Subject: a small robot to serve shots along our bar

Hello,

We are a student robotics society and run the bar at our open evenings. We would like a small wheeled robot that drives along the bar top, notices a shot glass ahead of it, asks in words for the glass to be put on board, weighs it and fills it. We need one this year, and that is the whole run. It must be cheap, and guests should be able to see how it works.

It has to take the bottle and glasses that we own. The bottle is a 500 ml glass apothecary bottle, 81 mm across and 155 mm high, with a flat 73 mm lip and a ground 45 mm mouth. The glasses hold 40 ml and are 62 mm high, 41 mm across the rim and 34 mm across the foot. Allow 500 g of drink and 120 g for a full glass.

Under our shelf there is room for 220 mm width, 250 mm length and 280 mm height. It should weigh 1.5 kg at most without drink. Our bar is 3 m long, and half a minute from end to end is fine. With a full bottle it must not tip on a 10 degree slope in any direction. A fill should take 5 seconds at most and stop if the glass is lifted. Somebody will lean on the glass, so its place must survive 49 N straight down.

It runs on 6 V from batteries that any shop sells. Batteries and bottle must come out without tools. One switch within reach must stop both driving and pouring. We serve spirits: whatever touches the drink must be food-safe, and drips at the glass must not reach the weighing parts. One of us always stands by.

We assume the usual prototype workshop: printers, a laser cutter, a small lathe and mill, a sheet folder and a soldering bench, with hobby, laboratory, fastener and circuit-board suppliers.

---

**What the bar asks for**

Heights are above the bar; y runs rearwards from the axle.

- Driving, at the mass limit: 1.5 kg + 0.5 kg of drink + 0.07 kg in the glass = 2.07 kg. At 0.3 m/s², with 3% rolling resistance, each wheel needs (0.62 + 0.61) N / 2 × 0.0325 m = 0.020 N m.
- Speed: 3 m in 30 s is 0.1 m/s.
- Scale: it reads 120 g but must survive 49 N.
- Stability: most of the changing weight is in the bottle, so the bottle decides where the supports go.

**Where the bottle, glass and display go**

| Choice | Taken | Alternative, and why it loses |
|---|---|---|
| Drink | Bottle low at the back, pump inside | Bottle inverted over the glass: even with the scale on the lower deck, 47 + 25 + 62 + 155 = 289 mm, over the 280 limit before any valve |
| Support | Two driven wheels and one caster | Two casters widen the base, but four contacts rock on an uneven bar and can unload a driven wheel |
| Display | Leaning back 36° in a bay of the upper deck | Upright on that deck its top would be at 147 mm, in the way of a glass whose foot goes in at 118 mm |
| Weighing | One bar load cell under the glass | Four corner cells need four level seats and more wiring |
| Frame | Flat clear plates | Folded aluminium hides the works; printed plates come out hazy |

From front to back come sonar, display, glass and bottle. Two decks stand 37.5 mm apart with the electronics between them. Motors and batteries hang below.

The sonar looks out at 40.5 mm, well within the height of a 62 mm glass.

**Keeping a full bottle upright**

The caster swivels at y 120 with 12 mm trail. Even swung forward, its roller touches at y 108, behind the bottle's axis at y 98. The tyres' middles are 166 mm apart.

One caster also limits where a hand may press. Beside the bottle, at y 76, the switch would lie up to 22 mm outside the line from wheel to caster, where I estimate that a 20 N push lifts a wheel. So it stands beside the glass, at y 11 and 69 mm from the middle. That is nearly 4 mm inside the line wherever the caster points, and still 2 mm at the lever's tip.

The bottle stands on the lower deck. Bottle and drink weigh 7.6 N, which bends the 3 mm deck to only about 1 MPa (174 N mm over 177 mm³ at the two lead holes).

**Wheels and motors**

Hobby gear motors of 1:48 give 0.02 N m rated and 0.078 N m stalled at 6 V. The limit case needs 0.020 N m. At the expected 1.77 kg it is 0.017 N m, or 0.016 N m with an empty glass. Free speed is π × 0.065 m × 200/60 s = 0.68 m/s, so the controller can slow the robot to about 0.15 m/s; no sensor reads the wheels' speed. A 1% difference between the wheels would carry it 0.27 m aside over 3 m (3 m × 0.03 m / 0.166 m / 2), so sensors at the slotted discs and one that follows the bar must be added.

The acetal output shaft runs in plain bores. A hand on the glass loads it most: 49 N at y 21 puts 49 × 111 / 132 = 41 N on the wheels. With the loaded robot's whole 17.4 N as well, each wheel takes at most 29.3 N. That bends its shaft by 29.3 N × 18 mm = 527 N mm, or 53 MPa over the flatted section's 10 mm³. This is close to what acetal stands, so it must be tested. A break would drop the robot under that hand, so gear motors with steel output shafts must replace these; their torque, speed and weight have to be checked. The caster is rated for 10 kg.

Each gearbox lies flat against the deck. Two T-shaped plates hang through the deck on either side of it, and two M3 × 30 screws clamp it between them. The plates' holes are slotted to suit sheet thickness.

**A scale that survives a hand**

A 5 kg load cell matches the 49 N press. A full glass then uses only 2.4% of its range, which costs resolution.

- The free end lies under the glass's middle. A screw head 0.6 mm below it (0.4 to 0.8 mm with the sheet's tolerance) is meant to stop an overload. How far the cell bends at its safe limit has to be worked out, and the gap set to suit.
- Each M5 screw is tightened to 1 N m, about 1,000 N. A 15 mm washer spreads this over 153 mm²: 6.5 MPa on the acrylic.
- Forks at both ends stop the cell turning about its screws.
- A film without a hole under the glass keeps drips in its pocket off the load cell's screw. Neutral-cure silicone under the heads of the two platform screws seals the film's only holes.
- A 3 mm rim round the platform holds about 10 ml on a level bar. Without it, drips would run off towards the amplifier below. The glass is lifted 6 mm to clear it.

**From bottle to glass**

The pump is rated at 1.2 l/min, or 20 ml/s: 2 s for 40 ml before the loss from lifting. The spout ends 21 mm above the rim and about 2 mm ahead of the glass's axis, inside a mouth of 18.9 mm radius. A bottle filled to the foot of its neck (176 mm) is still below the spout (195 mm), so on a level bar it cannot siphon. The spout is 80 mm ahead of the bottle's axis, and stays above the drink to 13° nose down (19 mm over 80 mm). Ending 10 mm lower, it would let a full bottle siphon from 7° on. Drink falls further this way, so splashing has to be tested.

Three lugs under the bottle enter their seat one way only, and a key on its lip enters a window in the lid. Together they aim the spout. A silicone bung holds the lid, and the hole for the pump's lead vents the bottle.

**One robot, one sheet**

| Pieces | Material | Process | What it asks of the shape |
|---|---|---|---|
| Decks, electronics plate, motor plates, brackets, ribs, nut holders, scale plates and forks, glass locator, platform rim, bottle seat and foot, lid key | Clear cast acrylic, 3 mm | Laser cutting | Flat parts, 3.3 mm slots, relieved slot corners |
| Lid | The same | Laser cutting, then countersinking | Two countersunk holes |
| Drip liner | PET film, 0.5 mm | Laser cutting | Plain outline |
| Motor shield | FR4, two layers | Etching and drilling | Sockets at the edges |

For one robot no mould or die pays. Eighteen outlines give all 26 acrylic pieces. The sheet is picked to measure 2.8 to 3.2 mm.

Bought: gear motors, wheels, caster, pump, hose, bung, load cell and amplifier, display, sonar, controller, breadboard, battery holders, switch, connectors and fasteners.

**Power and leads**

Four AA cells give 6 V behind about 0.8 ohm. Speeding up draws 1.1 A and leaves 5.1 V. With all motors stalled, 2.45 A leaves 4.0 V. A boost converter and regulator therefore hold the logic at 5 V.

The main switch breaks the supply to everything. The pump has its own 0.25 A fuse. The shield's eight sockets are keyed, and only the two wheel motors' are alike. Motor and battery leads rise through two 10 mm holes and are tied to the rear pillars. No cable crosses a turning joint; the only hose runs from the pump through bung and lid to the spout.

**Building and servicing it**

1. Cement ribs, nut holders and seat to the lower deck. Hang the motors, caster and battery holders.
2. Snap in the sonar.
3. Build the electronics plate aside and bolt it down. Fit the amplifier and plug in the leads.
4. Stand the display brackets in their slots. Build the scale and switch on the upper deck, with silicone under the platform screws' heads, and lower it on.
5. Slide in the display, plug in its lead, the load cell's and the switch's, and push on the wheels.
6. Seat the bottle, lower in pump and lid, and bond the key with the spout over the glass.

To service it, part the pump's inline plug, lift out the bottle and turn the robot over. The cells come out from below by hand.

**Check against the brief**

| Target | Verdict |
|---|---|
| 220 × 250 × 280 mm | Met: 191 × 221 × 246.5 mm |
| 1.5 kg without drink | To be tested: estimated 1.2 kg |
| Own bottle and glasses | Met: 84 mm opening, 35.5 mm glass pocket |
| 500 g of drink, 120 g glass | Met: 7.6 N bends the lower deck to about 1 MPa, of about 10 that cast acrylic bears for long; the glass takes 2.4% of the cell's range |
| 3 m in 30 s | Speed met: 20 s at 0.15 m/s. Holding a straight course isn't shown, and needs sensors that are still to be added |
| 10° slope, full bottle | To be tested: estimated to tip at 16° |
| Fill in 5 s, stop if lifted | To be tested: the controller stops by weight, on lifting, or after 4 s |
| 49 N on the glass's place | Missed: the wheels' acetal shafts come to as much as 53 MPa, and gear motors with steel ones are still to be chosen; the upper deck's bending under the load cell must be worked out too |
| 6 V, shop batteries | Met: four AA |
| No tools for batteries and bottle | Met |
| One stop switch | Met: it cuts all power, and a full bottle cannot siphon on to 13° nose down |
| Glass noticed, prompt in words | Sensor and four lines of 20 characters fitted; detection to be tested |
| Food-safe | To be tested: hose, bung and pump are bought as food-safe, but the pump and its lead must be confirmed for spirits |
| Drips kept off weighing parts | To be tested: film closes the glass's pocket, silicone its two screw holes, and a rim holds about 10 ml |
| Works visible | Met: clear plates |
| Cheap | Not costed: all parts must be priced, and the society asked what it can spend |

Weak spots, accepted only where no change is named:

- A spill of more than about 10 ml runs over the platform's rim and can reach the stop switch, which is not sealed, the decks' openings and the amplifier below, and spirits can craze stressed acrylic, so spills must be wiped up. That isn't enough: should the weighing fail, 4 s at 20 ml/s brings 80 ml to a 40 ml glass. A sealing boot on the switch and a drip guard over the openings and the amplifier must be added.
- Stopping at the end of the bar is missed: nothing senses it, so the attendant must. Sensors looking down ahead of both wheels, and behind and on both sides of the caster, which swings out in a turn, must stop the drive before an edge. Their type, places, leads and inputs on the controller have to be worked out, and the stopping distance has to be tested.
- To change the batteries the robot is turned over, so the bottle must come out first.

The gear motors with steel shafts, the sensors for the course and the bar's end, and the guards against spills are not in the model below yet, and it can't be released without them.

design.py (build123d, millimetres) builds the pieces and their assembly, and ends with product, the parts list, where each made piece names the folder of its shop programs. Its other words: bodies: what moves as one, the first standing still; joins: how the copies of a body hold; joints: a tree, each at 0 in the pose drawn; couples: gears, screws, belts and cables; rolls: how it runs on the floor; cables: drawn only; order: each copy with the way it comes from, and how far; show: about six seconds of the product at work; along: threaded on before the wire is fixed; in_place: wound, tied or threaded where it sits; carries: the load of its use; yearly: how many are made in a year; spec: the ratings, loads, sizes and flows of such a product; turn: leaves its place by turning; drives: what moves each axis; tools: tool points with their payload. Part 1 of 3:

FILE: design.py
"""A two-wheeled bar robot that weighs a shot glass and fills it from the bottle on its back."""

import math
from collections import namedtuple

from build123d import *


# ---------------------------------------------------------------- sheet, fits and standard parts
T, SHEET_TOL = 3, 0.2  # clear cast acrylic; the sheet is picked with callipers to lie within this
PLAY = SHEET_TOL + 0.1  # of a tab in its slot
RELIEF = 0.5  # radius in the corners of slots
LEAD_IN = 0.6  # at the tips of tabs and forks
PRESS = 0.06  # on the diameter of what is pushed on by hand
M2_HOLE, M3_HOLE, M5_HOLE = 2.4, 3.4, 5.5
PAN_HEAD = {2: (4, 1.6), 3: (5.6, 2.4)}  # ISO 7045: across, high
BUTTON_HEAD = {3: (5.7, 1.65, 2)}  # ISO 7380: across, high, key
LOW_HEAD = (9, 1.5, 3)  # ultra-low head M5: across, high, key
COUNTERSINK = 6  # 90 degrees, for a wood screw of 3
NUT = {2: (4, 1.6), 3: (5.5, 2.4)}  # ISO 4032: across flats, high
LOCK_NUT_H = 4  # ISO 10511 M3
WASHER_D, WASHER_T = 7, 0.5  # ISO 7089 M3
LARGE_WASHER_D, LARGE_WASHER_T = 15, 1  # ISO 7093 M5
SPACER, SHORT_SPACER = 4, 3  # nylon sleeves
PCB = 1.6
PITCH = 2.54  # pin headers, jumpers and breadboard
PIN = 0.64
JUMPER_L = 14  # housing of a jumper wire

# ---------------------------------------------------------------- wheels and gear motors
WHEEL_D, WHEEL_W, WHEEL_X = 65, 25, 70.5  # WHEEL_X: the tyre's inner side
AXLE_Z = WHEEL_D / 2
RIM_D, FLANGE_D, FLANGE_W = 47, 50, 1.5
BOSS_D, BOSS_OUT, SOCKET_D = 11.25, 4, 5.3
SPOKES, CHEVRONS = 5, 20
TREAD_DEPTH, TREAD_RIB = 1, 7
LINER_D, LINER_W = 58, 17
BOX_W, BOX_T, BOX_WALL = 22.5, 18.8, 1.3  # TT gear motor
BOX_NOSE, BOX_TAIL, CRADLE_END, LUG = 11.3, -26.3, -37.5, 14.3
BOX_MID = BOX_T / 2
MOTOR_X = 45.7  # the gearbox's inner side
MOUNT_Y, MOUNT_PITCH = 20.5, 17.5
SHAFT_D, SHAFT_FLATS, SHAFT_OUT = 5.4, 3.6, 9
CAN_D, CAN_FLATS, CAN_END, CAP_END = 20.2, 15.1, -46.3, -51  # size 130 motor
CRADLE_T, HOOK_X, STRAP_T, STRAP_W = 17.2, -32, 0.7, 9
TAG_END, TAG_Y, TAG_Z = -53.5, 6.3, 2
CASE_SCREW_X, CASE_SCREW_Y = -23.4, 5.8
MODULE, BACKLASH = 0.5, 0.12
MOTOR_PINION, CROWN, FIRST_PINION, FIRST_WHEEL, PINION, WHEEL = 8, 24, 9, 36, 15, 30  # teeth, 1:48 in all
GEAR_PIN_X, GEAR_PIN_D = -MODULE * (PINION + WHEEL) / 2, 2
CROWN_Z, FIRST_Z, SECOND_Z, OUTPUT_Z = 4.1, 8.5, 12.2, 14.1  # undersides of the four wheels
END_PLAY = 0.1
DISC_D, DISC_T, DISC_X, DISC_SLOTS = 26, 2, 41, 20
KEY_W, KEY_HEAD_W, KEY_HEAD_H, NUT_WAY = 10, 16, 3.5, (11, 14)  # motor plate

# ---------------------------------------------------------------- decks
DECK_Z = AXLE_Z + BOX_W / 2
DECK_TOP = DECK_Z + T
DECK_W, DECK_R, DECK_FRONT, DECK_REAR = 138, 80, -66, 147
UPPER_Z = DECK_Z + 40.5
UPPER_TOP = UPPER_Z + T
UPPER_W, UPPER_L, UPPER_END_R, UPPER_FRONT = 170, 196, 76, -19
HORN_W, HORN_FRONT, HORN_FLARE = 4, -39, 18  # the upper deck's horns flank the display
MIDDLE_Y, PILLAR_X, PILLAR_SPAN = 48, 62.5, 98
PILLARS = [(s * PILLAR_X, MIDDLE_Y + t * PILLAR_SPAN / 2) for t in (-1, 1) for s in (-1, 1)]
FRONT_PILLARS, REAR_PILLARS = PILLARS[:2], PILLARS[2:]  # the front ones are over the gearboxes, and stand on the electronics plate
PILLAR_L = {"Front": 40, "Rear": 50}
RISER_X, RISER_Y, RISER_D = 56, 89, 10  # ways for the motor and battery leads and their plugs
TIE_R, TIE_ZS = 2.8, (70, 56)  # the ties that hold these leads to the rear pillars
PUMP_WAY, CELL_WAY, WAY_W, CELL_WAY_L = (-52, 112), (-64, 30), 7, 17  # each passes its plug
SWITCH_AT, SWITCH_BUSH, SWITCH_PIVOT, SWITCH_THROW = (69, 11), 9, 6.9, 25  # inside the line from wheel to caster, so that a push lifts no wheel
SWITCH_TAB, SWITCH_WASHER_T = 6.4, 0.6

# ---------------------------------------------------------------- caster and batteries
CASTER_Y, CASTER_TRAIL, ROLLER_D, ROLLER_W = 120, 12, 25, 13  # far enough back to stand with a full bottle
CASTER_HOLES, STANDOFF = (30, 24), 10
CASTER_TOP = DECK_Z - STANDOFF
CASTER_T, CASTER_BALL, CASTER_RACE, KINGPIN_D, ROLLER_PIN = 1, 2.7, 8.5, 5, 4
CASTER_BALLS = 15
FORK_TOP = CASTER_TOP - CASTER_T - CASTER_BALL
CASTER_SCREWS = [(s * CASTER_HOLES[0] / 2, CASTER_Y + t * CASTER_HOLES[1] / 2) for t in (-1, 1) for s in (-1, 1)]
HOLDER_L, HOLDER_D, HOLDER_H, HOLDER_END = 65, 16, 31, 2
HOLDER_YS, EAR_X, EAR_T = (-16, 32.5), 37.5, 2
EARS = [(s * EAR_X, y) for y in HOLDER_YS for s in (-1, 1)]
CELL_D, CELL_L, CELL_PITCH = 14.3, 50.3, 15  # AA, IEC LR6
CELL_ZS = (-(HOLDER_H - CELL_PITCH) / 2, -(HOLDER_H + CELL_PITCH) / 2)
CONTACT_X, STRIP_T, STUD_H, CONTACT_TAG = HOLDER_L / 2 - HOLDER_END, 0.4, 1.2, 10.5
CELL_PLUS = CONTACT_X - STRIP_T - STUD_H
RIVET_D, SPRING_FOOT, SPRING_TIP, SPRING_WIRE = 2.5, 8.6, 5.6, 0.6
SPRING_L = CONTACT_X - STRIP_T + CELL_PLUS - CELL_L

# ---------------------------------------------------------------- display and sonar
LCD_W, LCD_H, LCD_HOLES = 98, 60, (93, 55)  # 2004 module
LCD_Y, LCD_Z, LCD_TILT = -38.8, 82, 36
BEZEL_W, BEZEL_H, BEZEL_T, VIEW_W, VIEW_H = 97, 40, 9, 76, 25.2
LCD_PIN_X, BACKPACK_Y, BACKPACK_PLUG = -39, 19.8, (-40.7, -6.95)
BRACKET_X, HOOK_L, HOOK_T, BRACKET_EYE = 26, 9.5, 5, (-26, -12)
PAD_L, PAD_T, PAD_SQUEEZE = 8, 2, 0.65  # sponge behind the board
FOOT_TAB, HEAD_TAB = (-43, -35), (-15, -8)  # the bracket's tabs along y
SONAR_W, SONAR_H, SONAR_HOLES, SONAR_Y, SONAR_Z = 45, 20, (41, 16), -62, 40.5  # HC-SR04
EYE_D, EYE_L, EYE_PITCH = 16, 12, 26
SONAR_PLUG_Z, SONAR_PIN_BACK = SONAR_Z - 8.5, 1.5
RIB_X, BAY_Y, RIB_SEAT, RIB_LAP, BARB = 9.5, -56, -51, 10, 0.7

# ---------------------------------------------------------------- electronics
TRAY_Z = DECK_TOP + SPACER
TRAY_TOP = TRAY_Z + T
TRAY_W, TRAY_FRONT, TRAY_REAR = 116, -31, 72
TRAY_FRONT_BOLTS = [(s * 53, -25.5) for s in (-1, 1)]
TRAY_REAR_BOLTS = [(s * 53, 66) for s in (-1, 1)]
UNO_L, UNO_W = 68.6, 53.3  # Arduino Uno R3
UNO_AT, UNO_TURN = (46, 66), 195  # its USB socket looks out behind the right wheel
UNO_HOLES = [(13.97, 2.54), (66.04, 7.62), (66.04, 35.56), (15.24, 50.8)]
UNO_Z, SOCKET_H = TRAY_TOP + SHORT_SPACER, 8.5
HEADERS = {"power": (27.94, 2.54, 8), "analog": (50.8, 2.54, 6), "high": (18.8, 50.8, 10), "low": (45.72, 50.8, 8)}  # Uno R3: first pin, pins
SHIELD_POST, POST_AT, POST_HOLE = 16, (77, 14), 3.2  # the standoff under the shield's wing, in the Uno's coordinates
SHIELD_Z = TRAY_TOP + SHIELD_POST
SHIELD_START, WING_END, WING_W, SHIELD_R, PIN_HOLE = 6, 98, 36, 2, 1  # the wing brings four sockets out to the left side
SHIELD_OUTLINE = [(SHIELD_START, 0), (WING_END, 0), (WING_END, WING_W), (UNO_L, WING_W), (UNO_L, UNO_W), (SHIELD_START, UNO_W)]
Series = namedtuple("Series", "name pitch mouth back high ends grip pin hole")
XH, PH = Series("XH", 2.5, 9.2, 2.3, 6.1, 4.9, 6, PIN, PIN_HOLE), Series("PH", 2, 6.25, 1.35, 4.8, 3.9, 4.5, 0.5, 0.8)  # JST, side entry
PLUG_OUT = 3
SOCKETS = {  # series, ways, middle of the mouth in the Uno's coordinates, turn; only the wheel motors' are alike
    "battery": (XH, 2, SHIELD_START, 16, -90),
    "switch": (XH, 3, SHIELD_START, 26.5, -90),
    "right motor": (PH, 2, SHIELD_START, 7, -90),
    "left motor": (PH, 2, 86, 0, 0),
    "pump": (PH, 3, WING_END, 18.7, 90),
    "display": (PH, 4, WING_END, 29, 90),
    "scale": (PH, 5, WING_END, 7.5, 90),
    "sonar": (PH, 6, SHIELD_START, 41.5, -90),
}
BREAD_W, BREAD_L, BREAD_H, BREAD_ROWS, BREAD_AT = 35, 47, 9, 17, (-34, 4)  # 170 tie points
STRIP_Z, STRIP_H, STRIP_X, LEG_D, LEG_IN = 1.5, 5, 3.5 * PITCH, 0.6, 6
BREAD_PLUGS = {"supply": (0, 2), "ground": (1, 2), "signal": (6, 3), "pump plus": (0, 4), "pump minus": (3, 4)}  # row, column
AMP_L, AMP_H, AMP_HOLES, AMP_HOLE_Z = 34, 21, 26, 7.5  # HX711 module
AMP_PIN_X, AMP_PIN_Z = AMP_L / 2 - 1.5, -1  # its two rows of solder holes
AMP_Y, AMP_Z, AMP_TAB = 55, 61.5, 16
AMP_X = -DECK_W / 2 + T + SHORT_SPACER

# ---------------------------------------------------------------- scale, bottle and pump
GLASS_Y, GLASS_H, GLASS_RIM, GLASS_FOOT, GLASS_BASE = 21, 62, 41, 34, 11
BAR_L, BAR_W, BAR_HOLES = 55.25, 12.7, 40  # 5 kg micro load cell
BAR_SEAT = BAR_L - BAR_HOLES
SEAT_BACK, FORK_PLAY = 12.5, 0.2  # pads and forks at the load cell's ends
BASE_W, BASE_R, BASE_BOLT_X, STOP_X = 118, 12, -54, -5  # the stop's head stands 0.6 under the load cell's free end
BAR_Z = UPPER_TOP + 2 * T
SADDLE_Z = BAR_Z + BAR_W
PLATFORM_W, PLATFORM_L, PLATFORM_R, PLATFORM_BOLTS = 100, 54, 20, 45
POCKET_D, HEAD_WAY, HEAD_WELL = GLASS_FOOT + 1.5, LARGE_WASHER_D + 1, PAN_HEAD[3][0] + 0.4
DRIP_T = 0.5  # clear PET that closes the pocket's floor
GLASS_Z = SADDLE_Z + 2 * T + DRIP_T
BASE_BOLT, STOP_BOLT = (BASE_BOLT_X, 0), (STOP_X, 0)  # from the middle of the scale
FORK_BOLTS = [(BAR_HOLES, s * PLATFORM_BOLTS / 2) for s in (-1, 1)]
BOTTLE_Y, BOTTLE_D, BOTTLE_H, BOTTLE_WALL = 98, 81, 155, 2
SHOULDER_Z, NECK_Z, NECK_D, NECK_TOP_D, LIP_D = 105, 126, 49, 55, 73
BORE_D, BORE_TAPER = 45, 0.1  # ground mouth
PUNT_D, PUNT_H, FLOOR_Z = 50, 3, 6
SEAT_D, FOOT_D, FOOT_BORE, FOOT_PLAY = 90, 68, 50, 1
FOOT_LUG_W, FOOT_LUG_R, FOOT_LUGS = 12, 39, (0, 180, 270)  # the three lugs enter the seat one way only
BOTTLE_Z = DECK_TOP + T
BOTTLE_WAY = BOTTLE_D + 3
LID_Z = BOTTLE_Z + BOTTLE_H
LID_W, LID_FRONT, LID_REAR = 82, 3, 136
LID_KEY, LID_KEY_Y, LID_KEY_R = (18, 8), 29, 2  # on the bottle's lip, in the lid's plane
BUNG_TOP, BUNG_FOOT, BUNG_H, LID_BOLT_X = 46, 41, 16, 13  # the top of a stopper No. 9.5; the mouth squeezes it by 0.8 at most, and it draws out with about 25 N
LEAD_TURN, LEAD_SLOT_W, LEAD_SLOT_IN, LEAD_SLOT_OUT, LEAD_HOLE_R, LEAD_HOLE_D = 233, 3.5, 7, 48, 10, 6
HOSE_D, HOSE_BORE, HOSE_GRIP = 9, 7, 0.4
HOSE_TOP, HOSE_FRONT_R, HOSE_REAR_R, HOSE_CREST_Y, HOSE_REAR_Y = 242, 47, 38, 66, 110
SPOUT_LEAN, SPOUT_L = 3, 2  # it pours into the middle of the glass, from 21 above the rim; a longer spout would siphon nose down
PUMP_D, PUMP_H, PUMP_Y, OUTLET_D, OUTLET_OFF, OUTLET_TOP, HOSE_ON = 24, 45, 100, 7.5, 17, 26, 9
PUMP_Z = BOTTLE_Z + FLOOR_Z
VOLUTE_Z, VOLUTE_TOP, PUMP_MOTOR_Z, PUMP_MOTOR_L = 4.5, 12, 16, 25

UP = (Align.CENTER, Align.CENTER, Align.MIN)
DOWN = (Align.CENTER, Align.CENTER, Align.MAX)
LCD_PLANE = Plane(Location((0, LCD_Y, LCD_Z), (90 - LCD_TILT, 0, 0)))


def polar(r, degrees):
    return r * math.cos(math.radians(degrees)), r * math.sin(math.radians(degrees))


def on_display(up, out):
    """y and z of the place that lies so far up the display's board and so far out of its face."""
    p = LCD_PLANE.from_local_coords((0, up, out))
    return p.Y, p.Z


def hose_in_lid():
    """y at which the hose's front and rear legs cross the lid."""
    rise = LID_Z + T / 2 - (HOSE_TOP - HOSE_FRONT_R)
    return HOSE_CREST_Y - math.sqrt(HOSE_FRONT_R**2 - rise**2), HOSE_REAR_Y


def spout(length):
    """y and z of the hose's middle, so far along its straight end."""
    out, down = polar(HOSE_FRONT_R, 180 - SPOUT_LEAN), polar(length, 270 - SPOUT_LEAN)
    return HOSE_CREST_Y + out[0] + down[0], HOSE_TOP - HOSE_FRONT_R + out[1] + down[1]


def row(ways, pitch=PITCH):
    return [(k - (ways - 1) / 2) * pitch for k in range(ways)]


def on_controller(x, y):
    """Where a place of the Uno lies on the electronics plate."""
    p = (Location((*UNO_AT, 0), (0, 0, UNO_TURN)) * Pos(x, y)).position
    return p.X, p.Y


def tab_slot(w, h):
    """A slot whose corners are relieved, so that no crack starts there."""
    with BuildSketch(mode=Mode.PRIVATE) as slot:
        Rectangle(w, h)
        with GridLocations(w - RELIEF, h - RELIEF, 2, 2):
            Circle(RELIEF)
    return slot.sketch


UNO_BOLTS, POST_BOLT = [on_controller(*p) for p in UNO_HOLES[:3]], on_controller(*POST_AT)


# ================================================================ laser-cut acrylic
def make_lower_deck():
    with BuildPart() as deck:
        with BuildSketch() as plan:
            with BuildLine():
                half = DECK_W / 2
                sag = DECK_R - math.sqrt(DECK_R**2 - half**2)
                ThreePointArc((-half, DECK_FRONT + sag), (0, DECK_FRONT), (half, DECK_FRONT + sag))
                Line((half, DECK_FRONT + sag), (half, DECK_REAR - sag))
                ThreePointArc((half, DECK_REAR - sag), (0, DECK_REAR), (-half, DECK_REAR - sag))
                Line((-half, DECK_REAR - sag), (-half, DECK_FRONT + sag))
            make_face()
            fillet(plan.vertices(), 10)
            with Locations((0, BAY_Y)):  # the bay's sides centre the sonar
                Rectangle(SONAR_W + 2 * PLAY, 20, align=(Align.CENTER, Align.MAX), mode=Mode.SUBTRACT)
            fillet(plan.vertices().group_by(Axis.Y)[0], 0.8)
            with Locations((-half, AMP_Y)):  # notch for the amplifier bracket
                add(tab_slot(2 * T, AMP_TAB + PLAY), mode=Mode.SUBTRACT)
            for side in (-1, 1):
                with Locations((side * (MOTOR_X + BOX_T + T), MOUNT_Y)):  # notch for the outer motor plate
                    add(tab_slot(2 * T + PLAY, KEY_W + PLAY), mode=Mode.SUBTRACT)
                with Locations((side * (MOTOR_X - T / 2), MOUNT_Y)):  # slot for the inner one
                    add(tab_slot(T + PLAY, KEY_W + PLAY), mode=Mode.SUBTRACT)
                with Locations((side * (MOTOR_X - T - NUT_WAY[0] / 2), MOUNT_Y)):  # room for the upper nut and its spanner
                    RectangleRounded(*NUT_WAY, 1.5, mode=Mode.SUBTRACT)
                with Locations((side * (DISC_X + DISC_T / 2), 0)):  # room for the slotted disc
                    SlotOverall(18, DISC_T + 2, rotation=90, mode=Mode.SUBTRACT)
                with Locations((side * BRACKET_X, sum(FOOT_TAB) / 2)):
                    add(tab_slot(T + PLAY, FOOT_TAB[1] - FOOT_TAB[0] + PLAY), mode=Mode.SUBTRACT)
                with Locations((side * RIB_X, RIB_SEAT - RIB_LAP / 2)):  # half lap with the sonar rib
                    add(tab_slot(T + PLAY, RIB_LAP), mode=Mode.SUBTRACT)
                with Locations((side * RISER_X, RISER_Y)):
                    Circle(RISER_D / 2, mode=Mode.SUBTRACT)
            with Locations(*PILLARS, *TRAY_FRONT_BOLTS, *TRAY_REAR_BOLTS, *EARS, *CASTER_SCREWS):
                Circle(M3_HOLE / 2, mode=Mode.SUBTRACT)
        extrude(amount=T)
    return deck.part


def make_upper_deck():
    a, r, c = UPPER_W / 2, UPPER_END_R, UPPER_L / 2 - UPPER_END_R
    flank = (a**2 + c**2 - r**2) / (2 * (a - r))  # radius of the oval's long sides
    x, y = polar(r, math.degrees(math.atan2(c, flank - a)))
    with BuildPart() as deck:
        with BuildSketch() as plan:
            with BuildLine(Location((0, MIDDLE_Y))):
                ThreePointArc((x, -c - y), (a, 0), (x, c + y))
                ThreePointArc((x, c + y), (0, c + r), (-x, c + y))
                ThreePointArc((-x, c + y), (-a, 0), (-x, -c - y))
                ThreePointArc((-x, -c - y), (0, -c - r), (x, -c - y))
            make_face()
            bay = LCD_W + PLAY
            tip = bay / 2 + HORN_W
            root = tip + (UPPER_FRONT - HORN_FRONT) * math.tan(math.radians(HORN_FLARE))
            Polygon((-tip, HORN_FRONT), (tip, HORN_FRONT), (root, UPPER_FRONT), (-root, UPPER_FRONT), align=None)
            with Locations((0, UPPER_FRONT)):  # the display stands in a bay, whose horns stop it sideways
                Rectangle(bay, UPPER_L, align=(Align.CENTER, Align.MAX), mode=Mode.SUBTRACT)
            for k, radius in ((2, 3), (1, 12), (0, 1)):  # the bay's corners, the horns' roots and their tips
                fillet(plan.vertices().group_by(Axis.Y)[k], radius)
            with Locations((0, BOTTLE_Y)):
                Circle(BOTTLE_WAY / 2, mode=Mode.SUBTRACT)
            with Locations(*PILLARS, *[(x, GLASS_Y + y) for x, y in (BASE_BOLT, STOP_BOLT, *FORK_BOLTS)]):
                Circle(M3_HOLE / 2, mode=Mode.SUBTRACT)
            with Locations((BAR_HOLES, GLASS_Y)):  # clears the load cell's screw and its washer
                Circle(HEAD_WAY / 2, mode=Mode.SUBTRACT)
            with Locations(PUMP_WAY):
                Circle(WAY_W / 2, mode=Mode.SUBTRACT)
            with Locations(CELL_WAY):
                SlotOverall(CELL_WAY_L, WAY_W, rotation=90, mode=Mode.SUBTRACT)
            with Locations(SWITCH_AT):  # M6 switch bush and the tab of its washer
                Circle(3.1, mode=Mode.SUBTRACT)
                with Locations((0, -SWITCH_TAB)):
                    Circle(M2_HOLE / 2, mode=Mode.SUBTRACT)
            with Locations(*[(s * BRACKET_X, sum(HEAD_TAB) / 2) for s in (-1, 1)]):
                add(tab_slot(T + PLAY, HEAD_TAB[1] - HEAD_TAB[0] + PLAY), mode=Mode.SUBTRACT)
        extrude(amount=T)
    return deck.part


def make_motor_plate():
    """Hangs through the lower deck by its head. Its origin is level with the axle."""
    neck = DECK_TOP - AXLE_Z
    with BuildPart() as plate:
        with BuildSketch() as plan:
            with Locations((0, neck)):
                Rectangle(KEY_W, neck + MOUNT_PITCH / 2 + KEY_W / 2, align=(Align.CENTER, Align.MAX))
                Rectangle(KEY_HEAD_W, KEY_HEAD_H, align=(Align.CENTER, Align.MIN))
            fillet(plan.vertices().group_by(Axis.Y)[0], 4)
            fillet(plan.vertices().group_by(Axis.Y)[-1], 1.5)
            with GridLocations(0, MOUNT_PITCH, 1, 2):  # slotted, so that the gearbox lies against a thick deck or a thin one
                SlotCenterToCenter(2 * PLAY, M3_HOLE, rotation=90, mode=Mode.SUBTRACT)
        extrude(amount=T)
    return plate.part


def make_electronics_plate():
    with BuildPart() as tray:
        with BuildSketch() as plan:
            with Locations((0, TRAY_FRONT)):
                RectangleRounded(TRAY_W, TRAY_REAR - TRAY_FRONT, 5, align=(Align.CENTER, Align.MIN))
            with Locations((0, FRONT_PILLARS[0][1])):  # ears for the front pillars
                RectangleRounded(2 * PILLAR_X + 11, 18, 5.5)
            fillet([v for v in plan.vertices() if math.isclose(abs(v.X), TRAY_W / 2) and abs(v.Y) < 15], 2)
            with Locations((0, BOTTLE_Y)):  # steadies the bottle's foot
                Circle(BOTTLE_WAY / 2, mode=Mode.SUBTRACT)
            fillet([v for v in plan.vertices().group_by(Axis.Y)[-1] if abs(v.X) < BOTTLE_WAY / 2], 3)
            with Locations(*FRONT_PILLARS, *TRAY_FRONT_BOLTS, *TRAY_REAR_BOLTS, *UNO_BOLTS, POST_BOLT):
                Circle(M3_HOLE / 2, mode=Mode.SUBTRACT)
        extrude(amount=T)
    return tray.part


def make_nut_holder():
    with BuildPart() as holder:
        with BuildSketch():  # keeps a front pillar's nut from turning under the electronics plate
            RectangleRounded(2 * (DECK_W / 2 - PILLAR_X), 16, 2)
            RegularPolygon(NUT[3][0] / 2 + 0.1, 6, major_radius=False, rotation=30, mode=Mode.SUBTRACT)
        extrude(amount=T)
    return holder.part


def make_bottle_seat():
    with BuildPart() as seat:
        with BuildSketch():  # its notches take the lugs of the bottle's foot, which aims the spout
            Circle(SEAT_D / 2)
            Circle(FOOT_D / 2 + FOOT_PLAY, mode=Mode.SUBTRACT)
            with Locations(*[Rot(0, 0, turn) for turn in FOOT_LUGS]):
                RectangleRounded(FOOT_LUG_R + FOOT_PLAY, FOOT_LUG_W + PLAY, 1, align=(Align.MIN, Align.CENTER), mode=Mode.SUBTRACT)
            with Locations(*[(x, y - BOTTLE_Y) for x, y in CASTER_SCREWS[2:]]):
                Circle(PAN_HEAD[3][0] / 2 + 0.5, mode=Mode.SUBTRACT)
        extrude(amount=T)
    return seat.part


def make_bottle_foot():
    with BuildPart() as foot:
        with BuildSketch():  # bonded under the bottle; it passes the upper deck's opening and clears the caster's screw heads
            Circle(FOOT_D / 2)
            with Locations(*[Rot(0, 0, turn) for turn in FOOT_LUGS]):
                RectangleRounded(FOOT_LUG_R, FOOT_LUG_W, 1.5, align=(Align.MIN, Align.CENTER))
            Circle(FOOT_BORE / 2, mode=Mode.SUBTRACT)
        extrude(amount=T)
    return foot.part


def make_display_bracket():
    """Drawn in the robot's y and z. The display leans on its slope, and a sponge pad presses the board's lower edge into the hook."""
    edge, slope = -LCD_H / 2, math.tan(math.radians(LCD_TILT))
    heel, seat = on_display(edge - HOOK_T, HOOK_T), on_display(edge, -PCB)
    toe = (heel[0] + (heel[1] - DECK_TOP) / slope, DECK_TOP)
    crest = (seat[0] + (UPPER_Z - seat[1]) * slope, UPPER_Z)
    back, tail = TRAY_FRONT - 1, HEAD_TAB[1] + 3
    recess = -PCB - PAD_T + PAD_SQUEEZE
    knee, elbow = (back, 62), (UPPER_FRONT, UPPER_Z - 5)
    with BuildPart() as bracket:
        with BuildSketch() as side:
            Polygon(
                heel, toe, (FOOT_TAB[0], DECK_TOP), (FOOT_TAB[0], DECK_Z), (FOOT_TAB[1], DECK_Z), (FOOT_TAB[1], DECK_TOP), (back, DECK_TOP),
                knee, elbow, (tail, elbow[1]), (tail, UPPER_Z), (HEAD_TAB[1], UPPER_Z), (HEAD_TAB[1], UPPER_TOP), (HEAD_TAB[0], UPPER_TOP), (HEAD_TAB[0], UPPER_Z),
                crest, on_display(edge + 2 * HOOK_L, -PCB), on_display(edge + HOOK_L + 3, recess), on_display(edge, recess),
                on_display(edge, 0), on_display(edge + PAD_L, 0), on_display(edge + HOOK_L, LEAD_IN), on_display(edge + HOOK_L, HOOK_T),
                align=None,
            )
            fillet([v for v in side.vertices() if any(math.dist((v.X, v.Y), p) < 0.01 for p in (heel, knee, elbow, on_display(edge + HOOK_L, HOOK_T)))], 2)
            chamfer(side.vertices().group_by(Axis.Y)[0] + side.vertices().group_by(Axis.Y)[-1], LEAD_IN)
            with Locations(on_display(*BRACKET_EYE)):  # eye that lightens the foot
                Circle(4, mode=Mode.SUBTRACT)
        extrude(amount=T)
    return bracket.part


def make_sonar_rib():
    """Drawn in the robot's y and z. Its fork slides onto the lower deck; the sonar stands behind its lip and snaps under its finger."""
    face, back, end = SONAR_Y - PLAY / 2, SONAR_Y + PCB, RIB_SEAT + RIB_LAP
    low, top = SONAR_Z - SONAR_H / 2, SONAR_Z + SONAR_H / 2 + PLAY / 2
    nose, root = face - 2, end - 4
    with BuildPart() as rib:
        with BuildSketch() as side:
            Polygon(
                (nose, low - T), (BAY_Y, low - T), (end, DECK_Z - 4), (end, top + 5.5),
                (root, top + 5.5), (back, top + 2), (nose, top + 2), (nose, top + 1), (face, top - PLAY / 2 - BARB), (face, top), (back, top), (root, top + T),  # finger
                (root, top), (back, top - 2), (back, low), (face, low), (face - 0.4, low + 1.4), (nose, low + 1.4),  # rest and lip
                align=None,
            )
            corners = side.vertices()
            fillet([v for v in corners if math.isclose(v.X, end) or math.isclose(v.X, root) and v.Y < top + T + 1 or math.isclose(v.Y, low - T)], 1.2)
            with Locations((RIB_SEAT, DECK_TOP)):
                Rectangle(RIB_LAP, T + PLAY, align=(Align.MIN, Align.MAX), mode=Mode.SUBTRACT)
            chamfer(side.vertices().group_by(Axis.X)[-1].filter_by_position(Axis.Y, DECK_Z - 2 * PLAY, DECK_TOP + PLAY), LEAD_IN)
        extrude(amount=T)
    return rib.part


def make_amplifier_bracket():
    """Stands in a notch of the lower deck's left edge. Its origin is level with the amplifier's middle."""
    foot = DECK_TOP - AMP_Z
    with BuildPart() as bracket:
        with BuildSketch() as side:
            with Locations((0, foot)):
                Rectangle(AMP_L, AMP_HOLE_Z + 4 - foot, align=(Align.CENTER, Align.MIN))
                Rectangle(AMP_TAB, T, align=(Align.CENTER, Align.MAX))
            fillet(side.vertices().group_by(Axis.Y)[-1], 3)
            chamfer(side.vertices().group_by(Axis.Y)[0], LEAD_IN)
            with Locations(*[(x, AMP_HOLE_Z) for x in row(2, AMP_HOLES)]):
                Circle(M2_HOLE / 2, mode=Mode.SUBTRACT)
        extrude(amount=T)
    return bracket.part


def make_scale_base():
    with BuildPart() as base:
        with BuildSketch():
            RectangleRounded(BASE_W, PLATFORM_L, BASE_R)
            with Locations(BASE_BOLT, STOP_BOLT, *FORK_BOLTS):
                Circle(M3_HOLE / 2, mode=Mode.SUBTRACT)
            with Locations((BAR_HOLES, 0)):
                Circle(M5_HOLE / 2, mode=Mode.SUBTRACT)
        extrude(amount=T)
    return base.part


def bar_seat():
    """Lies across one end of the load cell, about its screw, and leaves the middle free to bend."""
    with BuildSketch(mode=Mode.PRIVATE) as seat:
        with Locations((BAR_SEAT / 2, 0)):
            RectangleRounded(SEAT_BACK + BAR_SEAT / 2, PLATFORM_L, 3, align=(Align.MAX, Align.CENTER))
        with GridLocations(0, PLATFORM_BOLTS, 1, 2):
            Circle(M3_HOLE / 2, mode=Mode.SUBTRACT)
    return seat.sketch


def make_scale_saddle():
    with BuildPart() as saddle:
        with BuildSketch():
            add(bar_seat())
            Circle(M5_HOLE / 2, mode=Mode.SUBTRACT)
        extrude(amount=T)
    return saddle.part


def make_scale_spacer():
    return make_scale_saddle()


def make_scale_fork():
    with BuildPart() as fork:
        with BuildSketch():  # its cheeks keep the load cell from turning about its screw
            add(bar_seat())
            with Locations((-BAR_SEAT / 2 - RELIEF, 0)):
                RectangleRounded(BAR_L, BAR_W + FORK_PLAY, RELIEF, align=(Align.MIN, Align.CENTER), mode=Mode.SUBTRACT)
        extrude(amount=T)
        chamfer(fork.edges().filter_by(Axis.Z).group_by(Axis.X)[-1].filter_by_position(Axis.Y, -BAR_W, BAR_W), LEAD_IN)
    return fork.part


def platform_layer(thickness, opening=0):
    with BuildPart() as layer:
        with BuildSketch():
            RectangleRounded(PLATFORM_W, PLATFORM_L, PLATFORM_R)
            if opening:
                Circle(opening / 2, mode=Mode.SUBTRACT)
            with GridLocations(0, PLATFORM_BOLTS, 1, 2):
                Circle(M3_HOLE / 2, mode=Mode.SUBTRACT)
        extrude(amount=thickness)
    return layer.part


def make_scale_plate():
    return platform_layer(T, HEAD_WAY)


def make_drip_liner():
    return platform_layer(DRIP_T)  # keeps drips off the load cell's screw


def make_glass_locator():
    with BuildPart() as locator:
        with BuildSketch():
            RectangleRounded(PLATFORM_W, PLATFORM_L, PLATFORM_R)
            Circle(POCKET_D / 2, mode=Mode.SUBTRACT)
            with GridLocations(0, PLATFORM_BOLTS, 1, 2):  # the platform's screw heads lie in these wells, below the glass's way
                Circle(HEAD_WELL / 2, mode=Mode.SUBTRACT)
        extrude(amount=T)
    return locator.part


def make_platform_rim():
    with BuildPart() as rim:
        with BuildSketch():  # keeps drips on the platform
            RectangleRounded(PLATFORM_W, PLATFORM_L, PLATFORM_R)
            RectangleRounded(PLATFORM_W - 2 * T, PLATFORM_L - 2 * T, PLATFORM_R - T, mode=Mode.SUBTRACT)
            with GridLocations(0, PLATFORM_BOLTS, 1, 2):  # passes the screw heads
                Circle(HEAD_WELL / 2, mode=Mode.SUBTRACT)
        extrude(amount=T)
    return rim.part


def make_lid():
    """Its origin is on the bottle's axis."""
    front, rear = hose_in_lid()
    with BuildPart() as lid:
        with BuildSketch():
            with Locations((0, (LID_FRONT + LID_REAR) / 2 - BOTTLE_Y)):
                SlotOverall(LID_REAR - LID_FRONT, LID_W, rotation=90)
            with Locations((0, front - BOTTLE_Y), (0, rear - BOTTLE_Y)):  # they grip the hose, which sets the spout's height
                Circle((HOSE_D - HOSE_GRIP) / 2, mode=Mode.SUBTRACT)
            with Locations((0, LID_KEY_Y)):  # window for the key: the lid goes home only with its spout over the glass
                RectangleRounded(LID_KEY[0] + PLAY, LID_KEY[1] + 2 * PLAY, LID_KEY_R, mode=Mode.SUBTRACT)
            with Locations(polar((LEAD_SLOT_IN + LEAD_SLOT_OUT) / 2, LEAD_TURN)):  # the pump's lead lies in it, and air comes in by it
                SlotCenterToCenter(LEAD_SLOT_OUT - LEAD_SLOT_IN, LEAD_SLOT_W, rotation=LEAD_TURN, mode=Mode.SUBTRACT)
        extrude(amount=T)
        with Locations(*[(x, 0, T) for x in row(2, 2 * LID_BOLT_X)]):
            CounterSinkHole(M3_HOLE / 2, COUNTERSINK / 2, counter_sink_angle=90)
    return lid.part


def make_lid_key():
    with BuildPart() as key:
        with BuildSketch():
            RectangleRounded(*LID_KEY, LID_KEY_R)
        extrude(amount=T)
    return key.part


# ================================================================ motor shield
def socket_place(name):
    """The middle of its pins."""
    series, _, x, y, turn = SOCKETS[name]
    return Location((x, y, 0), (0, 0, turn)) * Pos(0, series.mouth)


def make_motor_shield():
    with BuildPart() as board:
        with BuildSketch() as plan:
            Polygon(*SHIELD_OUTLINE, align=None)
            fillet(plan.vertices(), SHIELD_R)
            with Locations(POST_AT):
                Circle(POST_HOLE / 2, mode=Mode.SUBTRACT)
            with Locations(*[(x + k * PITCH, y) for x, y, pins in HEADERS.values() for k in range(pins)]):
                Circle(PIN_HOLE / 2, mode=Mode.SUBTRACT)
            for name, (series, ways, *_) in SOCKETS.items():
                with Locations(*[socket_place(name) * Pos(x, 0) for x in row(ways, series.pitch)]):
                    Circle(series.hole / 2, mode=Mode.SUBTRACT)
        extrude(amount=PCB)
    return board.part


def make_pin_header(pins):
    """Hangs under the board, whose underside is z = 0; the first pin is at the origin."""
    with BuildPart() as header:
        with Locations((-PITCH / 2, 0, 0)):
            Box(pins * PITCH, PITCH - 0.04, PITCH, align=(Align.MIN, Align.CENTER, Align.MAX))
        with Locations(*[(k * PITCH, 0, 3) for k in range(pins)]):
            Cylinder(PIN / 2, 9 + PITCH, align=DOWN)
    return header.part


def make_socket(series, ways):
    """JST, side entry: it stands on z = 0 and opens to -y; two slots key the plug."""
    width = (ways - 1) * series.pitch + series.ends
    with BuildPart() as socket:
        with Locations((0, -series.mouth, 0)):
            Box(width, series.mouth + series.back, series.high, align=(Align.CENTER, Align.MIN, Align.MIN))
        with Locations((0, -series.mouth, series.high / 2)):
            Box(width - 1.6, series.grip, series.high - 1.8, align=(Align.CENTER, Align.MIN, Align.CENTER), mode=Mode.SUBTRACT)
        with Locations(*[(x, -series.mouth, series.high) for x in row(2, width - 4)]):
            Box(1.1, series.grip - 1.5, 2, align=(Align.CENTER, Align.MIN, Align.MAX), mode=Mode.SUBTRACT)
        with Locations(*[(x, 0, 0) for x in row(ways, series.pitch)]):
            Cylinder(series.pin / 2, 3.4, align=DOWN)
    return socket.part


def make_plug(series, ways):
    """JST housing, in its socket's coordinates."""
    width, back = (ways - 1) * series.pitch + series.ends, -series.mouth - PLUG_OUT
    with BuildPart() as plug:
        with Locations((0, back, series.high / 2)):
            Box(width - 1.6 + PRESS / 2, series.grip + PLUG_OUT, series.high - 1.8 + PRESS / 2, align=(Align.CENTER, Align.MIN, Align.CENTER))
            Box(width, 1, series.high - 1, align=(Align.CENTER, Align.MIN, Align.CENTER))
        with Locations(*[(x, back, series.high - 0.2) for x in row(2, width - 4)]):
            Box(0.9, series.grip - 2 + PLUG_OUT, 1, align=(Align.CENTER, Align.MIN, Align.MAX))
    return plug.part


# ================================================================ gear motor: the output shaft is z, the motor lies at -x
def gear_outline(teeth, turn=0):
    """Involute teeth, the first centred on that angle."""
    pitch = MODULE * teeth / 2
    base = pitch * math.cos(math.radians(20))
    roll = lambda r: math.sqrt(max(r / base, 1) ** 2 - 1) - math.acos(min(base / r, 1))
    half = lambda r: math.degrees((math.pi * MODULE / 2 - BACKLASH) / (2 * pitch) + roll(pitch) - roll(r))
    radii = (pitch - 1.25 * MODULE, pitch, pitch + 0.9 * MODULE)
    flank = [(r, -half(r)) for r in radii] + [(r, half(r)) for r in reversed(radii)]
    return [polar(r, turn + 360 * k / teeth + a) for k in range(teeth) for r, a in flank]


def gearbox_half(side):
    """The half of the housing below (-1) or above (1) the motor's axis."""
    length, bolts = BOX_NOSE - BOX_TAIL, [(-MOUNT_Y, y) for y in row(2, MOUNT_PITCH)]
    screws = [(CASE_SCREW_X, y) for y in row(2, 2 * CASE_SCREW_Y)]
    tail = Plane.YZ.offset(BOX_TAIL).shift_origin((BOX_TAIL, 0, BOX_MID))
    with BuildPart() as box:
        with Locations((BOX_TAIL, 0, 0)):
            Box(length, BOX_W, BOX_T, align=(Align.MIN, Align.CENTER, Align.MIN))
        fillet(box.edges().filter_by(Axis.Z).group_by(Axis.X)[-1], 5)
        with BuildSketch(Plane.XY.offset(BOX_WALL)):
            with Locations((BOX_TAIL + BOX_WALL, 0)):
                RectangleRounded(length - 2 * BOX_WALL, BOX_W - 2 * BOX_WALL, 3.7, align=(Align.MIN, Align.CENTER))
            with Locations(*bolts, *screws):
                Circle(2.6, mode=Mode.SUBTRACT)
        extrude(amount=BOX_T - 2 * BOX_WALL, dir=(0, 0, 1), mode=Mode.SUBTRACT)
        with BuildSketch(tail):  # cradle round the motor
            Circle(BOX_W / 2 - 0.1)
            Rectangle(BOX_W, CRADLE_T, mode=Mode.INTERSECT)
        extrude(amount=CRADLE_END - BOX_TAIL)
        with BuildSketch(tail):
            Circle(CAN_D / 2)
            Rectangle(CAN_D, CAN_FLATS, mode=Mode.INTERSECT)
        extrude(amount=CRADLE_END - BOX_TAIL, mode=Mode.SUBTRACT)
        with BuildSketch(tail):
            Circle(3.1)
        extrude(amount=2, mode=Mode.SUBTRACT)
        with Locations((HOOK_X, 0, BOX_MID + side * CRADLE_T / 2)):  # hook for the strap
            Box(2, 5, 1.6)
        with Locations((BOX_NOSE + 2, 0, BOX_MID)):  # nose lug
            Box(2 * (LUG + 2.7 - BOX_NOSE - 2), 5.4, 3)
        with Locations((0, 0, BOX_WALL)):
            Cylinder(4, FIRST_Z - END_PLAY - BOX_WALL, align=UP)
        with Locations((GEAR_PIN_X, 0, BOX_WALL)):
            Cylinder(2.5, CROWN_Z - END_PLAY - BOX_WALL, align=UP)
        with Locations((GEAR_PIN_X, 0, 0)):  # locating peg
            Cylinder(2, 2, align=DOWN)
        with Locations((GEAR_PIN_X, 0, BOX_MID)):
            Cylinder(GEAR_PIN_D / 2, BOX_T - 1.2, mode=Mode.SUBTRACT)
        with Locations(*bolts, (LUG, 0)):
            Hole(1.5)
        with Locations((0, 0)):
            Hole(SHAFT_D / 2 + 0.05)
        with Locations(*screws):
            Cylinder(0.9, 15, align=UP, mode=Mode.SUBTRACT)
            Cylinder(1.7, 1.2, align=UP, mode=Mode.SUBTRACT)
        split(bisect_by=Plane.XY.offset(BOX_MID), keep=Keep.TOP if side > 0 else Keep.BOTTOM)
    return box.part


def make_gearbox_base():
    return gearbox_half(-1)


def make_gearbox_cover():
    return gearbox_half(1)


def make_gearbox_screw():
    with BuildPart() as screw:
        Cylinder(1.6, 1.2, align=UP)
        Cylinder(0.9, 14, align=UP)
        with PolarLocations(0, 2, angular_range=180):
            Box(2, 0.5, 0.7, align=UP, mode=Mode.SUBTRACT)
    return screw.part


def make_gear_pin():
    with BuildPart() as pin:
        Cylinder(GEAR_PIN_D / 2, BOX_T - 1.2)
        chamfer(pin.edges().filter_by(GeomType.CIRCLE), 0.2)
    return pin.part


def make_crown_gear():
    r, plane = MODULE * CROWN / 2, BOX_MID - MODULE * MOTOR_PINION / 2
    root, tip = plane - 1.3 * MODULE, plane + 0.8 * MODULE
    with BuildPart() as gear:
        with Locations((0, 0, CROWN_Z)):
            Cylinder(r + 0.9, root - CROWN_Z, align=UP)
        with Locations((0, 0, root - 0.8)):
            Cylinder(r - 0.6, 1, align=UP, mode=Mode.SUBTRACT)
        with BuildPart(mode=Mode.PRIVATE) as tooth:
            with BuildSketch(Plane.YZ.offset(r - 0.5)):
                Polygon((-0.45, root), (0.45, root), (0.1, tip), (-0.1, tip), align=None)
            extrude(amount=1.3)
        with PolarLocations(0, CROWN, start_angle=180 / CROWN):
            add(tooth.part)
        with BuildSketch(Plane.XY.offset(CROWN_Z)):
            Polygon(*gear_outline(FIRST_PINION), align=None)
        extrude(amount=SECOND_Z - END_PLAY - CROWN_Z)
        Hole(GEAR_PIN_D / 2 + 0.04)
    return gear.part


def compound_gear(wheel, z, width, top, bore, on_pin):
    turn = lambda teeth: 0 if on_pin else 180 + 180 / teeth
    with BuildPart() as gear:
        with BuildSketch(Plane.XY.offset(z)):
            Polygon(*gear_outline(wheel, turn(wheel)), align=None)
        extrude(amount=width)
        with BuildSketch(Plane.XY.offset(z + width)):
            Polygon(*gear_outline(PINION, turn(PINION)), align=None)
        extrude(amount=top - z - width)
        Cylinder(bore / 2 + 0.04, 2 * BOX_T, mode=Mode.SUBTRACT)
    return gear.part


def make_first_gear():
    return compound_gear(FIRST_WHEEL, FIRST_Z, 2, OUTPUT_Z - END_PLAY, SHAFT_D, False)


def make_second_gear():
    return compound_gear(WHEEL, SECOND_Z, 1.6, BOX_T - BOX_WALL - END_PLAY, GEAR_PIN_D, True)


def make_output_shaft():
    with BuildPart() as shaft:
        with BuildSketch(Plane.XY.offset(-SHAFT_OUT)):
            Circle(SHAFT_D / 2)
            Rectangle(SHAFT_FLATS, SHAFT_D + 1, mode=Mode.INTERSECT)
        extrude(amount=BOX_T + 2 * SHAFT_OUT)
        chamfer(shaft.faces().sort_by(Axis.Z)[0].edges() + shaft.faces().sort_by(Axis.Z)[-1].edges(), 0.4)
        with Locations((0, 0, BOX_MID)):  # round in its bearings
            Cylinder(SHAFT_D / 2, BOX_T + 1)
        with BuildSketch(Plane.XY.offset(OUTPUT_Z)):
            Polygon(*gear_outline(WHEEL, 180 + 180 / WHEEL), align=None)
        extrude(amount=BOX_T - BOX_WALL - END_PLAY - OUTPUT_Z)
    return shaft.part


# The motor's own pieces lie along x, about its axis
def make_motor_can():
    with BuildPart() as can:
        for wall, mode in ((0, Mode.ADD), (0.5, Mode.SUBTRACT)):
            with BuildSketch(Plane.YZ.offset(BOX_TAIL - wall)):
                Circle(CAN_D / 2 - wall)
                Rectangle(CAN_D, CAN_FLATS - 2 * wall, mode=Mode.INTERSECT)
            extrude(amount=CAN_END - BOX_TAIL + wall, mode=mode)
        with BuildSketch(Plane.YZ.offset(BOX_TAIL)):  # front bearing
            Circle(3.05)
        extrude(amount=1.7)
        Cylinder(1.03, -2 * CAN_END, rotation=(0, 90, 0), mode=Mode.SUBTRACT)
    return can.part


def make_motor_magnet():
    with BuildPart() as magnet:
        with BuildSketch(Plane.YZ.offset(BOX_TAIL - 2)):
            Circle(CAN_D / 2 - 0.5)
            Circle(6.7, mode=Mode.SUBTRACT)
            Polygon((0, 0), (CAN_D, -CAN_D), (CAN_D, CAN_D), align=None, mode=Mode.INTERSECT)
        extrude(amount=-12)
    return magnet.part


def make_motor_brush():
    with BuildPart() as brush:
        with BuildSketch(Plane.YZ.offset(CAN_END)):  # leaf on the commutator
            Polygon((2.2, -2), (2.45, -2), (2.45, 4), (TAG_Y - 0.15, 4), (TAG_Y - 0.15, 1), (TAG_Y + 0.15, 1), (TAG_Y + 0.15, 4.25), (2.2, 4.25), align=None)
        extrude(amount=-2)
        with Locations((CAN_END, TAG_Y, TAG_Z)):  # solder tag
            Box(CAN_END - TAG_END, 0.3, 2, align=(Align.MAX, Align.CENTER, Align.CENTER))
    return brush.part


def make_motor_cap():
    with BuildPart() as cap:
        for wall, mode in ((0, Mode.ADD), (1.5, Mode.SUBTRACT)):
            with BuildSketch(Plane.YZ.offset(CAN_END)):
                Circle(CAN_D / 2 - wall)
                Rectangle(CAN_D, CAN_FLATS - 2 * wall, mode=Mode.INTERSECT)
            extrude(amount=CAP_END - CAN_END + wall, mode=mode)
        with BuildSketch(Plane.YZ.offset(CAP_END)):  # rear bearing
            Circle(3.2)
        extrude(amount=-2)
        Cylinder(1.03, -3 * CAP_END, rotation=(0, 90, 0), mode=Mode.SUBTRACT)
        with Locations((CAP_END, TAG_Y, TAG_Z), (CAP_END, -TAG_Y, -TAG_Z)):
            Box(6, 0.3, 2, mode=Mode.SUBTRACT)
    return cap.part


def make_motor_rotor():
    with BuildPart() as rotor:
        with BuildSketch(Plane.YZ.offset(BOX_TAIL - 3.5)):  # three-pole stack
            Circle(6.3)
            Circle(5.3, mode=Mode.SUBTRACT)
            with PolarLocations(6, 3, start_angle=60):
                Rectangle(4, 2, mode=Mode.SUBTRACT)
            with PolarLocations(2.8, 3):
                Rectangle(5.6, 2)
        extrude(amount=-9)
        with BuildSketch(Plane.XY):  # shaft, thrust collars and commutator
            front, rear = BOX_TAIL - 0.5 - END_PLAY, CAP_END + 1.5 + END_PLAY
            Polygon((CAP_END - 2.5, 0), (GEAR_PIN_X - 4.7, 0), (GEAR_PIN_X - 4.7, 1), (front, 1), (front, 1.6), (CAN_END + 3, 1.6), (CAN_END + 3, 2.2), (rear, 2.2), (rear, 1), (CAP_END - 2.5, 1), align=None)
        revolve(axis=Axis.X)
    return rotor.part


def make_motor_winding():
    """One of the three coils, round the pole that points to +y."""
    with BuildPart() as coil:
        with BuildSketch(Plane.XZ.offset(-2)):
            with Locations((BOX_TAIL - 8, 0)):
                RectangleRounded(13, 5, 2)
                Rectangle(9, 2, mode=Mode.SUBTRACT)
        extrude(amount=-2.5)
    return coil.part


def make_motor_pinion():
    with BuildPart() as pinion:
        with BuildSketch(Plane.YZ.offset(GEAR_PIN_X - 4.7)):
            Polygon(*gear_outline(MOTOR_PINION), align=None)
            Circle(1 - PRESS / 4, mode=Mode.SUBTRACT)
        extrude(amount=-4.5)
    return pinion.part


def make_motor_strap():
    with BuildPart() as strap:
        with BuildSketch(Plane.XZ):
            for wall, mode in ((STRAP_T, Mode.ADD), (0, Mode.SUBTRACT)):
                with Locations((CAP_END - wall, 0)):
                    RectangleRounded(40, CRADLE_T + 2 * wall, 1 + wall, align=(Align.MIN, Align.CENTER), mode=mode)
            with Locations((HOOK_X + 4, 0)):
                Rectangle(40, 40, align=(Align.MIN, Align.CENTER), mode=Mode.SUBTRACT)
        extrude(amount=STRAP_W / 2, both=True)
        with Locations((HOOK_X + 1, 0, 0)):  # windows that catch the hooks
            Box(4, 5.4, 2 * BOX_T, align=(Align.MAX, Align.CENTER, Align.CENTER), mode=Mode.SUBTRACT)
        with Locations((CAP_END, 0, 0)):
            Cylinder(3.3, 4, rotation=(0, 90, 0), mode=Mode.SUBTRACT)
    return strap.part


def make_slotted_disc():
    with BuildPart() as disc:
        with BuildSketch():
            Circle(DISC_D / 2)
            with PolarLocations(DISC_D / 2 - 3, DISC_SLOTS):
                Rectangle(3.5, 1.4, mode=Mode.SUBTRACT)
        extrude(amount=DISC_T)
        Cylinder(4, DISC_T + 2, align=UP)
        with BuildSketch():
            Circle((SHAFT_D - PRESS) / 2)
            Rectangle(SHAFT_FLATS - PRESS, SHAFT_D, mode=Mode.INTERSECT)
        extrude(amount=DISC_T + 2, mode=Mode.SUBTRACT)
    return disc.part


# ================================================================ wheel: its axis is z, and the tyre's inner side z = 0
def make_wheel_hub():
    r, f, face = RIM_D / 2, FLANGE_D / 2, WHEEL_W - 1.5
    with BuildPart() as hub:
        with BuildSketch(Plane.XZ):  # rim with its two flanges
            Polygon((r - 0.5, 0), (f, 0), (f, FLANGE_W), (r, FLANGE_W), (r, WHEEL_W - FLANGE_W), (f, WHEEL_W - FLANGE_W), (f, WHEEL_W), (r, WHEEL_W),
                    (r - 0.4, face), (r - 1.5, face), (r - 1.2, 3), align=None)
        revolve(axis=Axis.Z)
        with BuildSketch(Plane.XY.offset(face)):  # star of five spokes
            Circle(r - 1)
            with PolarLocations(0, SPOKES, start_angle=180 / SPOKES):
                add(spoke_window(r), mode=Mode.SUBTRACT)
        extrude(amount=-3)
        with Locations((0, 0, -BOSS_OUT)):
            Cylinder(BOSS_D / 2, face - 2 + BOSS_OUT, align=UP)
        with BuildSketch(Plane.XY.offset(face)):  # groove round the centre cap, and dimples
            Circle(7)
            Circle(4.2, mode=Mode.SUBTRACT)
            with PolarLocations(16, SPOKES):
                Circle(0.8)
        extrude(amount=-1.5, mode=Mode.SUBTRACT)
        with BuildSketch(Plane.XY.offset(-BOSS_OUT)):  # socket for the TT motor's shaft
            Circle(SOCKET_D / 2)
            Rectangle(SHAFT_FLATS, SHAFT_D, mode=Mode.INTERSECT)
        extrude(amount=MOTOR_X + BOX_T + SHAFT_OUT - WHEEL_X + BOSS_OUT, mode=Mode.SUBTRACT)
        chamfer(hub.faces().sort_by(Axis.Z)[0].inner_wires()[0].edges(), 0.4)
    return hub.part


def spoke_window(r):
    with BuildSketch(mode=Mode.PRIVATE) as window:
        Polygon((9.5, 0), polar(2 * r, -41), polar(2 * r, 41), align=None)
        Circle(r - 1.6, mode=Mode.INTERSECT)
        fillet(window.vertices(), 1.2)
    return window.sketch

def make_tyre():
    r, mid = WHEEL_D / 2, WHEEL_W / 2
    with BuildPart() as tyre:
        with BuildSketch(Plane.XZ):
            with BuildLine():
                Polyline((r - 4.5, 0), (FLANGE_D / 2, 0), (FLANGE_D / 2, FLANGE_W), (RIM_D / 2, FLANGE_W), (RIM_D / 2, mid), (r, mid), (r, mid - 3))
                crown = TangentArc((r, mid - 3), (r - 1.3, 2.6), tangent=(0, -1))
                TangentArc(crown @ 1, (r - 4.5, 0), tangent=crown % 1)
            make_face()
            with Locations((r, mid), (r, mid - TREAD_RIB)):  # grooves round the tread
                Rectangle(2 * TREAD_DEPTH + 0.4, 1.2, mode=Mode.SUBTRACT)
            with Locations((0, mid)):
                Rectangle(LINER_D, LINER_W, mode=Mode.SUBTRACT)
            mirror(about=Plane.XZ.offset(-mid))
        revolve(axis=Axis.Z)
        for side in (-1, 1):
            with PolarLocations(r, CHEVRONS, start_angle=5 * side):
                with Locations(Location((0, 0, mid + side * TREAD_RIB / 2), (side * 32, 0, 0))):  # chevrons
                    Box(2 * TREAD_DEPTH, 1.5, TREAD_RIB + 1.2, mode=Mode.SUBTRACT)
                with Locations(Location((-1.3, -2.2, mid + side * (TREAD_RIB + 3.2)), (0, -side * 22, 0))):  # shoulder notches
                    Box(2.6, 1.6, 6.5, mode=Mode.SUBTRACT)
    return tyre.part


def make_tyre_liner():
    with BuildPart() as liner:
        with Locations((0, 0, WHEEL_W / 2)):
            Cylinder(LINER_D / 2, LINER_W)
            Cylinder(RIM_D / 2, LINER_W, mode=Mode.SUBTRACT)
    return liner.part


# ================================================================ caster, about its swivel and standing on z = 0
def make_caster_plate():
    with BuildPart() as plate:
        with BuildSketch(Plane.XY.offset(CASTER_TOP)):
            RectangleRounded(CASTER_HOLES[0] + 8, CASTER_HOLES[1] + 8, 4)
            with GridLocations(*CASTER_HOLES, 2, 2):
                Circle(M3_HOLE / 2, mode=Mode.SUBTRACT)
        extrude(amount=-CASTER_T)
        with Locations((0, 0, CASTER_TOP)):  # the rivet that the fork swivels on
            Cylinder(KINGPIN_D / 2, CASTER_TOP - FORK_TOP + 2, align=DOWN)
        with Locations((0, 0, FORK_TOP - CASTER_T - END_PLAY)):
            Cylinder(4.5, 1.2, align=DOWN)
    return plate.part


def make_caster_ball():
    with BuildPart() as ball:
        Sphere(CASTER_BALL / 2)
    return ball.part


def make_caster_fork():
    crown, inner = CASTER_RACE + CASTER_BALL / 2 + 1.1, ROLLER_W / 2 + 0.3
    with BuildPart() as fork:
        with BuildSketch(Plane.YZ):
            with BuildLine():
                Polyline((CASTER_TRAIL - 3, ROLLER_D / 2 - 3.5), (-7, FORK_TOP - 4), (-7, FORK_TOP), (9, FORK_TOP), (CASTER_TRAIL + 4.5, ROLLER_D / 2 + 1))
                ThreePointArc((CASTER_TRAIL + 4.5, ROLLER_D / 2 + 1), (CASTER_TRAIL + 2.5, ROLLER_D / 2 - 3.9), (CASTER_TRAIL - 3, ROLLER_D / 2 - 3.5))
            make_face()
        extrude(amount=inner + CASTER_T, both=True)
        with Locations((0, 0, FORK_TOP - CASTER_T)):
            Box(2 * inner, 50, 50, align=DOWN, mode=Mode.SUBTRACT)
            Cylinder(crown, CASTER_T + 1.2, align=UP)
        with Locations((0, 0, FORK_TOP + CASTER_BALL / 2)):  # race
            Torus(CASTER_RACE, CASTER_BALL / 2, mode=Mode.SUBTRACT)
        with Locations((0, 0, FORK_TOP)):
            Cylinder(KINGPIN_D / 2 + 0.05, 6, mode=Mode.SUBTRACT)
        with Locations(Location((0, CASTER_TRAIL, ROLLER_D / 2), (0, 90, 0))):
            Cylinder(ROLLER_PIN / 2, 30, mode=Mode.SUBTRACT)
    return fork.part


def make_caster_axle():
    half = ROLLER_W / 2 + 0.3 + CASTER_T
    with BuildPart() as axle:
        Cylinder(3.3, 2 * half + 2.4)
        chamfer(axle.edges().filter_by(GeomType.CIRCLE), 0.6)
        Cylinder(4, 2 * half, mode=Mode.SUBTRACT)
        Cylinder(ROLLER_PIN / 2, 2 * half)
    return axle.part


def make_caster_roller():
    with BuildPart() as roller:
        Cylinder(ROLLER_D / 2, ROLLER_W)
        fillet(roller.edges().filter_by(GeomType.CIRCLE), 3)
        Hole(ROLLER_PIN / 2 + 0.05)
    return roller.part


# ================================================================ batteries: a holder hangs from z = 0 and opens to -y
def make_cell_holder():
    with BuildPart() as holder:
        Box(HOLDER_L, HOLDER_D, HOLDER_H, align=DOWN)
        with Locations(*[Location((0, 0, z), (0, 90, 0)) for z in CELL_ZS]):
            Cylinder(CELL_D / 2 + 0.15, 2 * CONTACT_X, mode=Mode.SUBTRACT)
        with Locations((0, -3, 0)):  # lips reach just past the cells' middles
            Box(2 * CONTACT_X, HOLDER_D, 3 * HOLDER_H, align=(Align.CENTER, Align.MAX, Align.CENTER), mode=Mode.SUBTRACT)
        with Locations((-CONTACT_X + STRIP_T / 2, 0, -HOLDER_H / 2)):
            Box(STRIP_T, 3, CELL_PITCH, mode=Mode.SUBTRACT)
        with Locations(*[(CONTACT_X - STRIP_T / 2, HOLDER_D / 2, z) for z in CELL_ZS]):
            Box(STRIP_T, HOLDER_D, 3, mode=Mode.SUBTRACT)
        with Locations(*[Location((0, 0, z), (0, 90, 0)) for z in CELL_ZS]):  # for the contacts' rivets
            Cylinder(RIVET_D / 2, HOLDER_L, mode=Mode.SUBTRACT)
        with BuildSketch():  # ears
            with GridLocations(2 * EAR_X - 3.5, 0, 2, 1):
                SlotCenterToCenter(3.5, 7)
            Rectangle(HOLDER_L, HOLDER_D, mode=Mode.SUBTRACT)
            with GridLocations(2 * EAR_X, 0, 2, 1):
                Circle(M3_HOLE / 2, mode=Mode.SUBTRACT)
        extrude(amount=-EAR_T)
    return holder.part


def holder_contact(plus):
    """A plus stud or a spring's seat, riveted through the holder's end wall; its back is z = 0."""
    with BuildPart() as contact:
        if plus:
            Cylinder(2.5, STRIP_T + STUD_H, align=UP)
        else:
            Cylinder(SPRING_FOOT / 2 + 0.2, STRIP_T, align=UP)
            with Locations((0, 0, STRIP_T)):
                Cone(SPRING_FOOT / 2 - SPRING_WIRE, SPRING_FOOT / 2 - SPRING_WIRE - (SPRING_FOOT - SPRING_TIP) / 2 / SPRING_L, 1, align=UP)
        Cylinder(RIVET_D / 2, HOLDER_END, align=DOWN)
        with Locations((0, 0, -HOLDER_END)):
            Cylinder(2, STRIP_T, align=DOWN)
    return contact.part
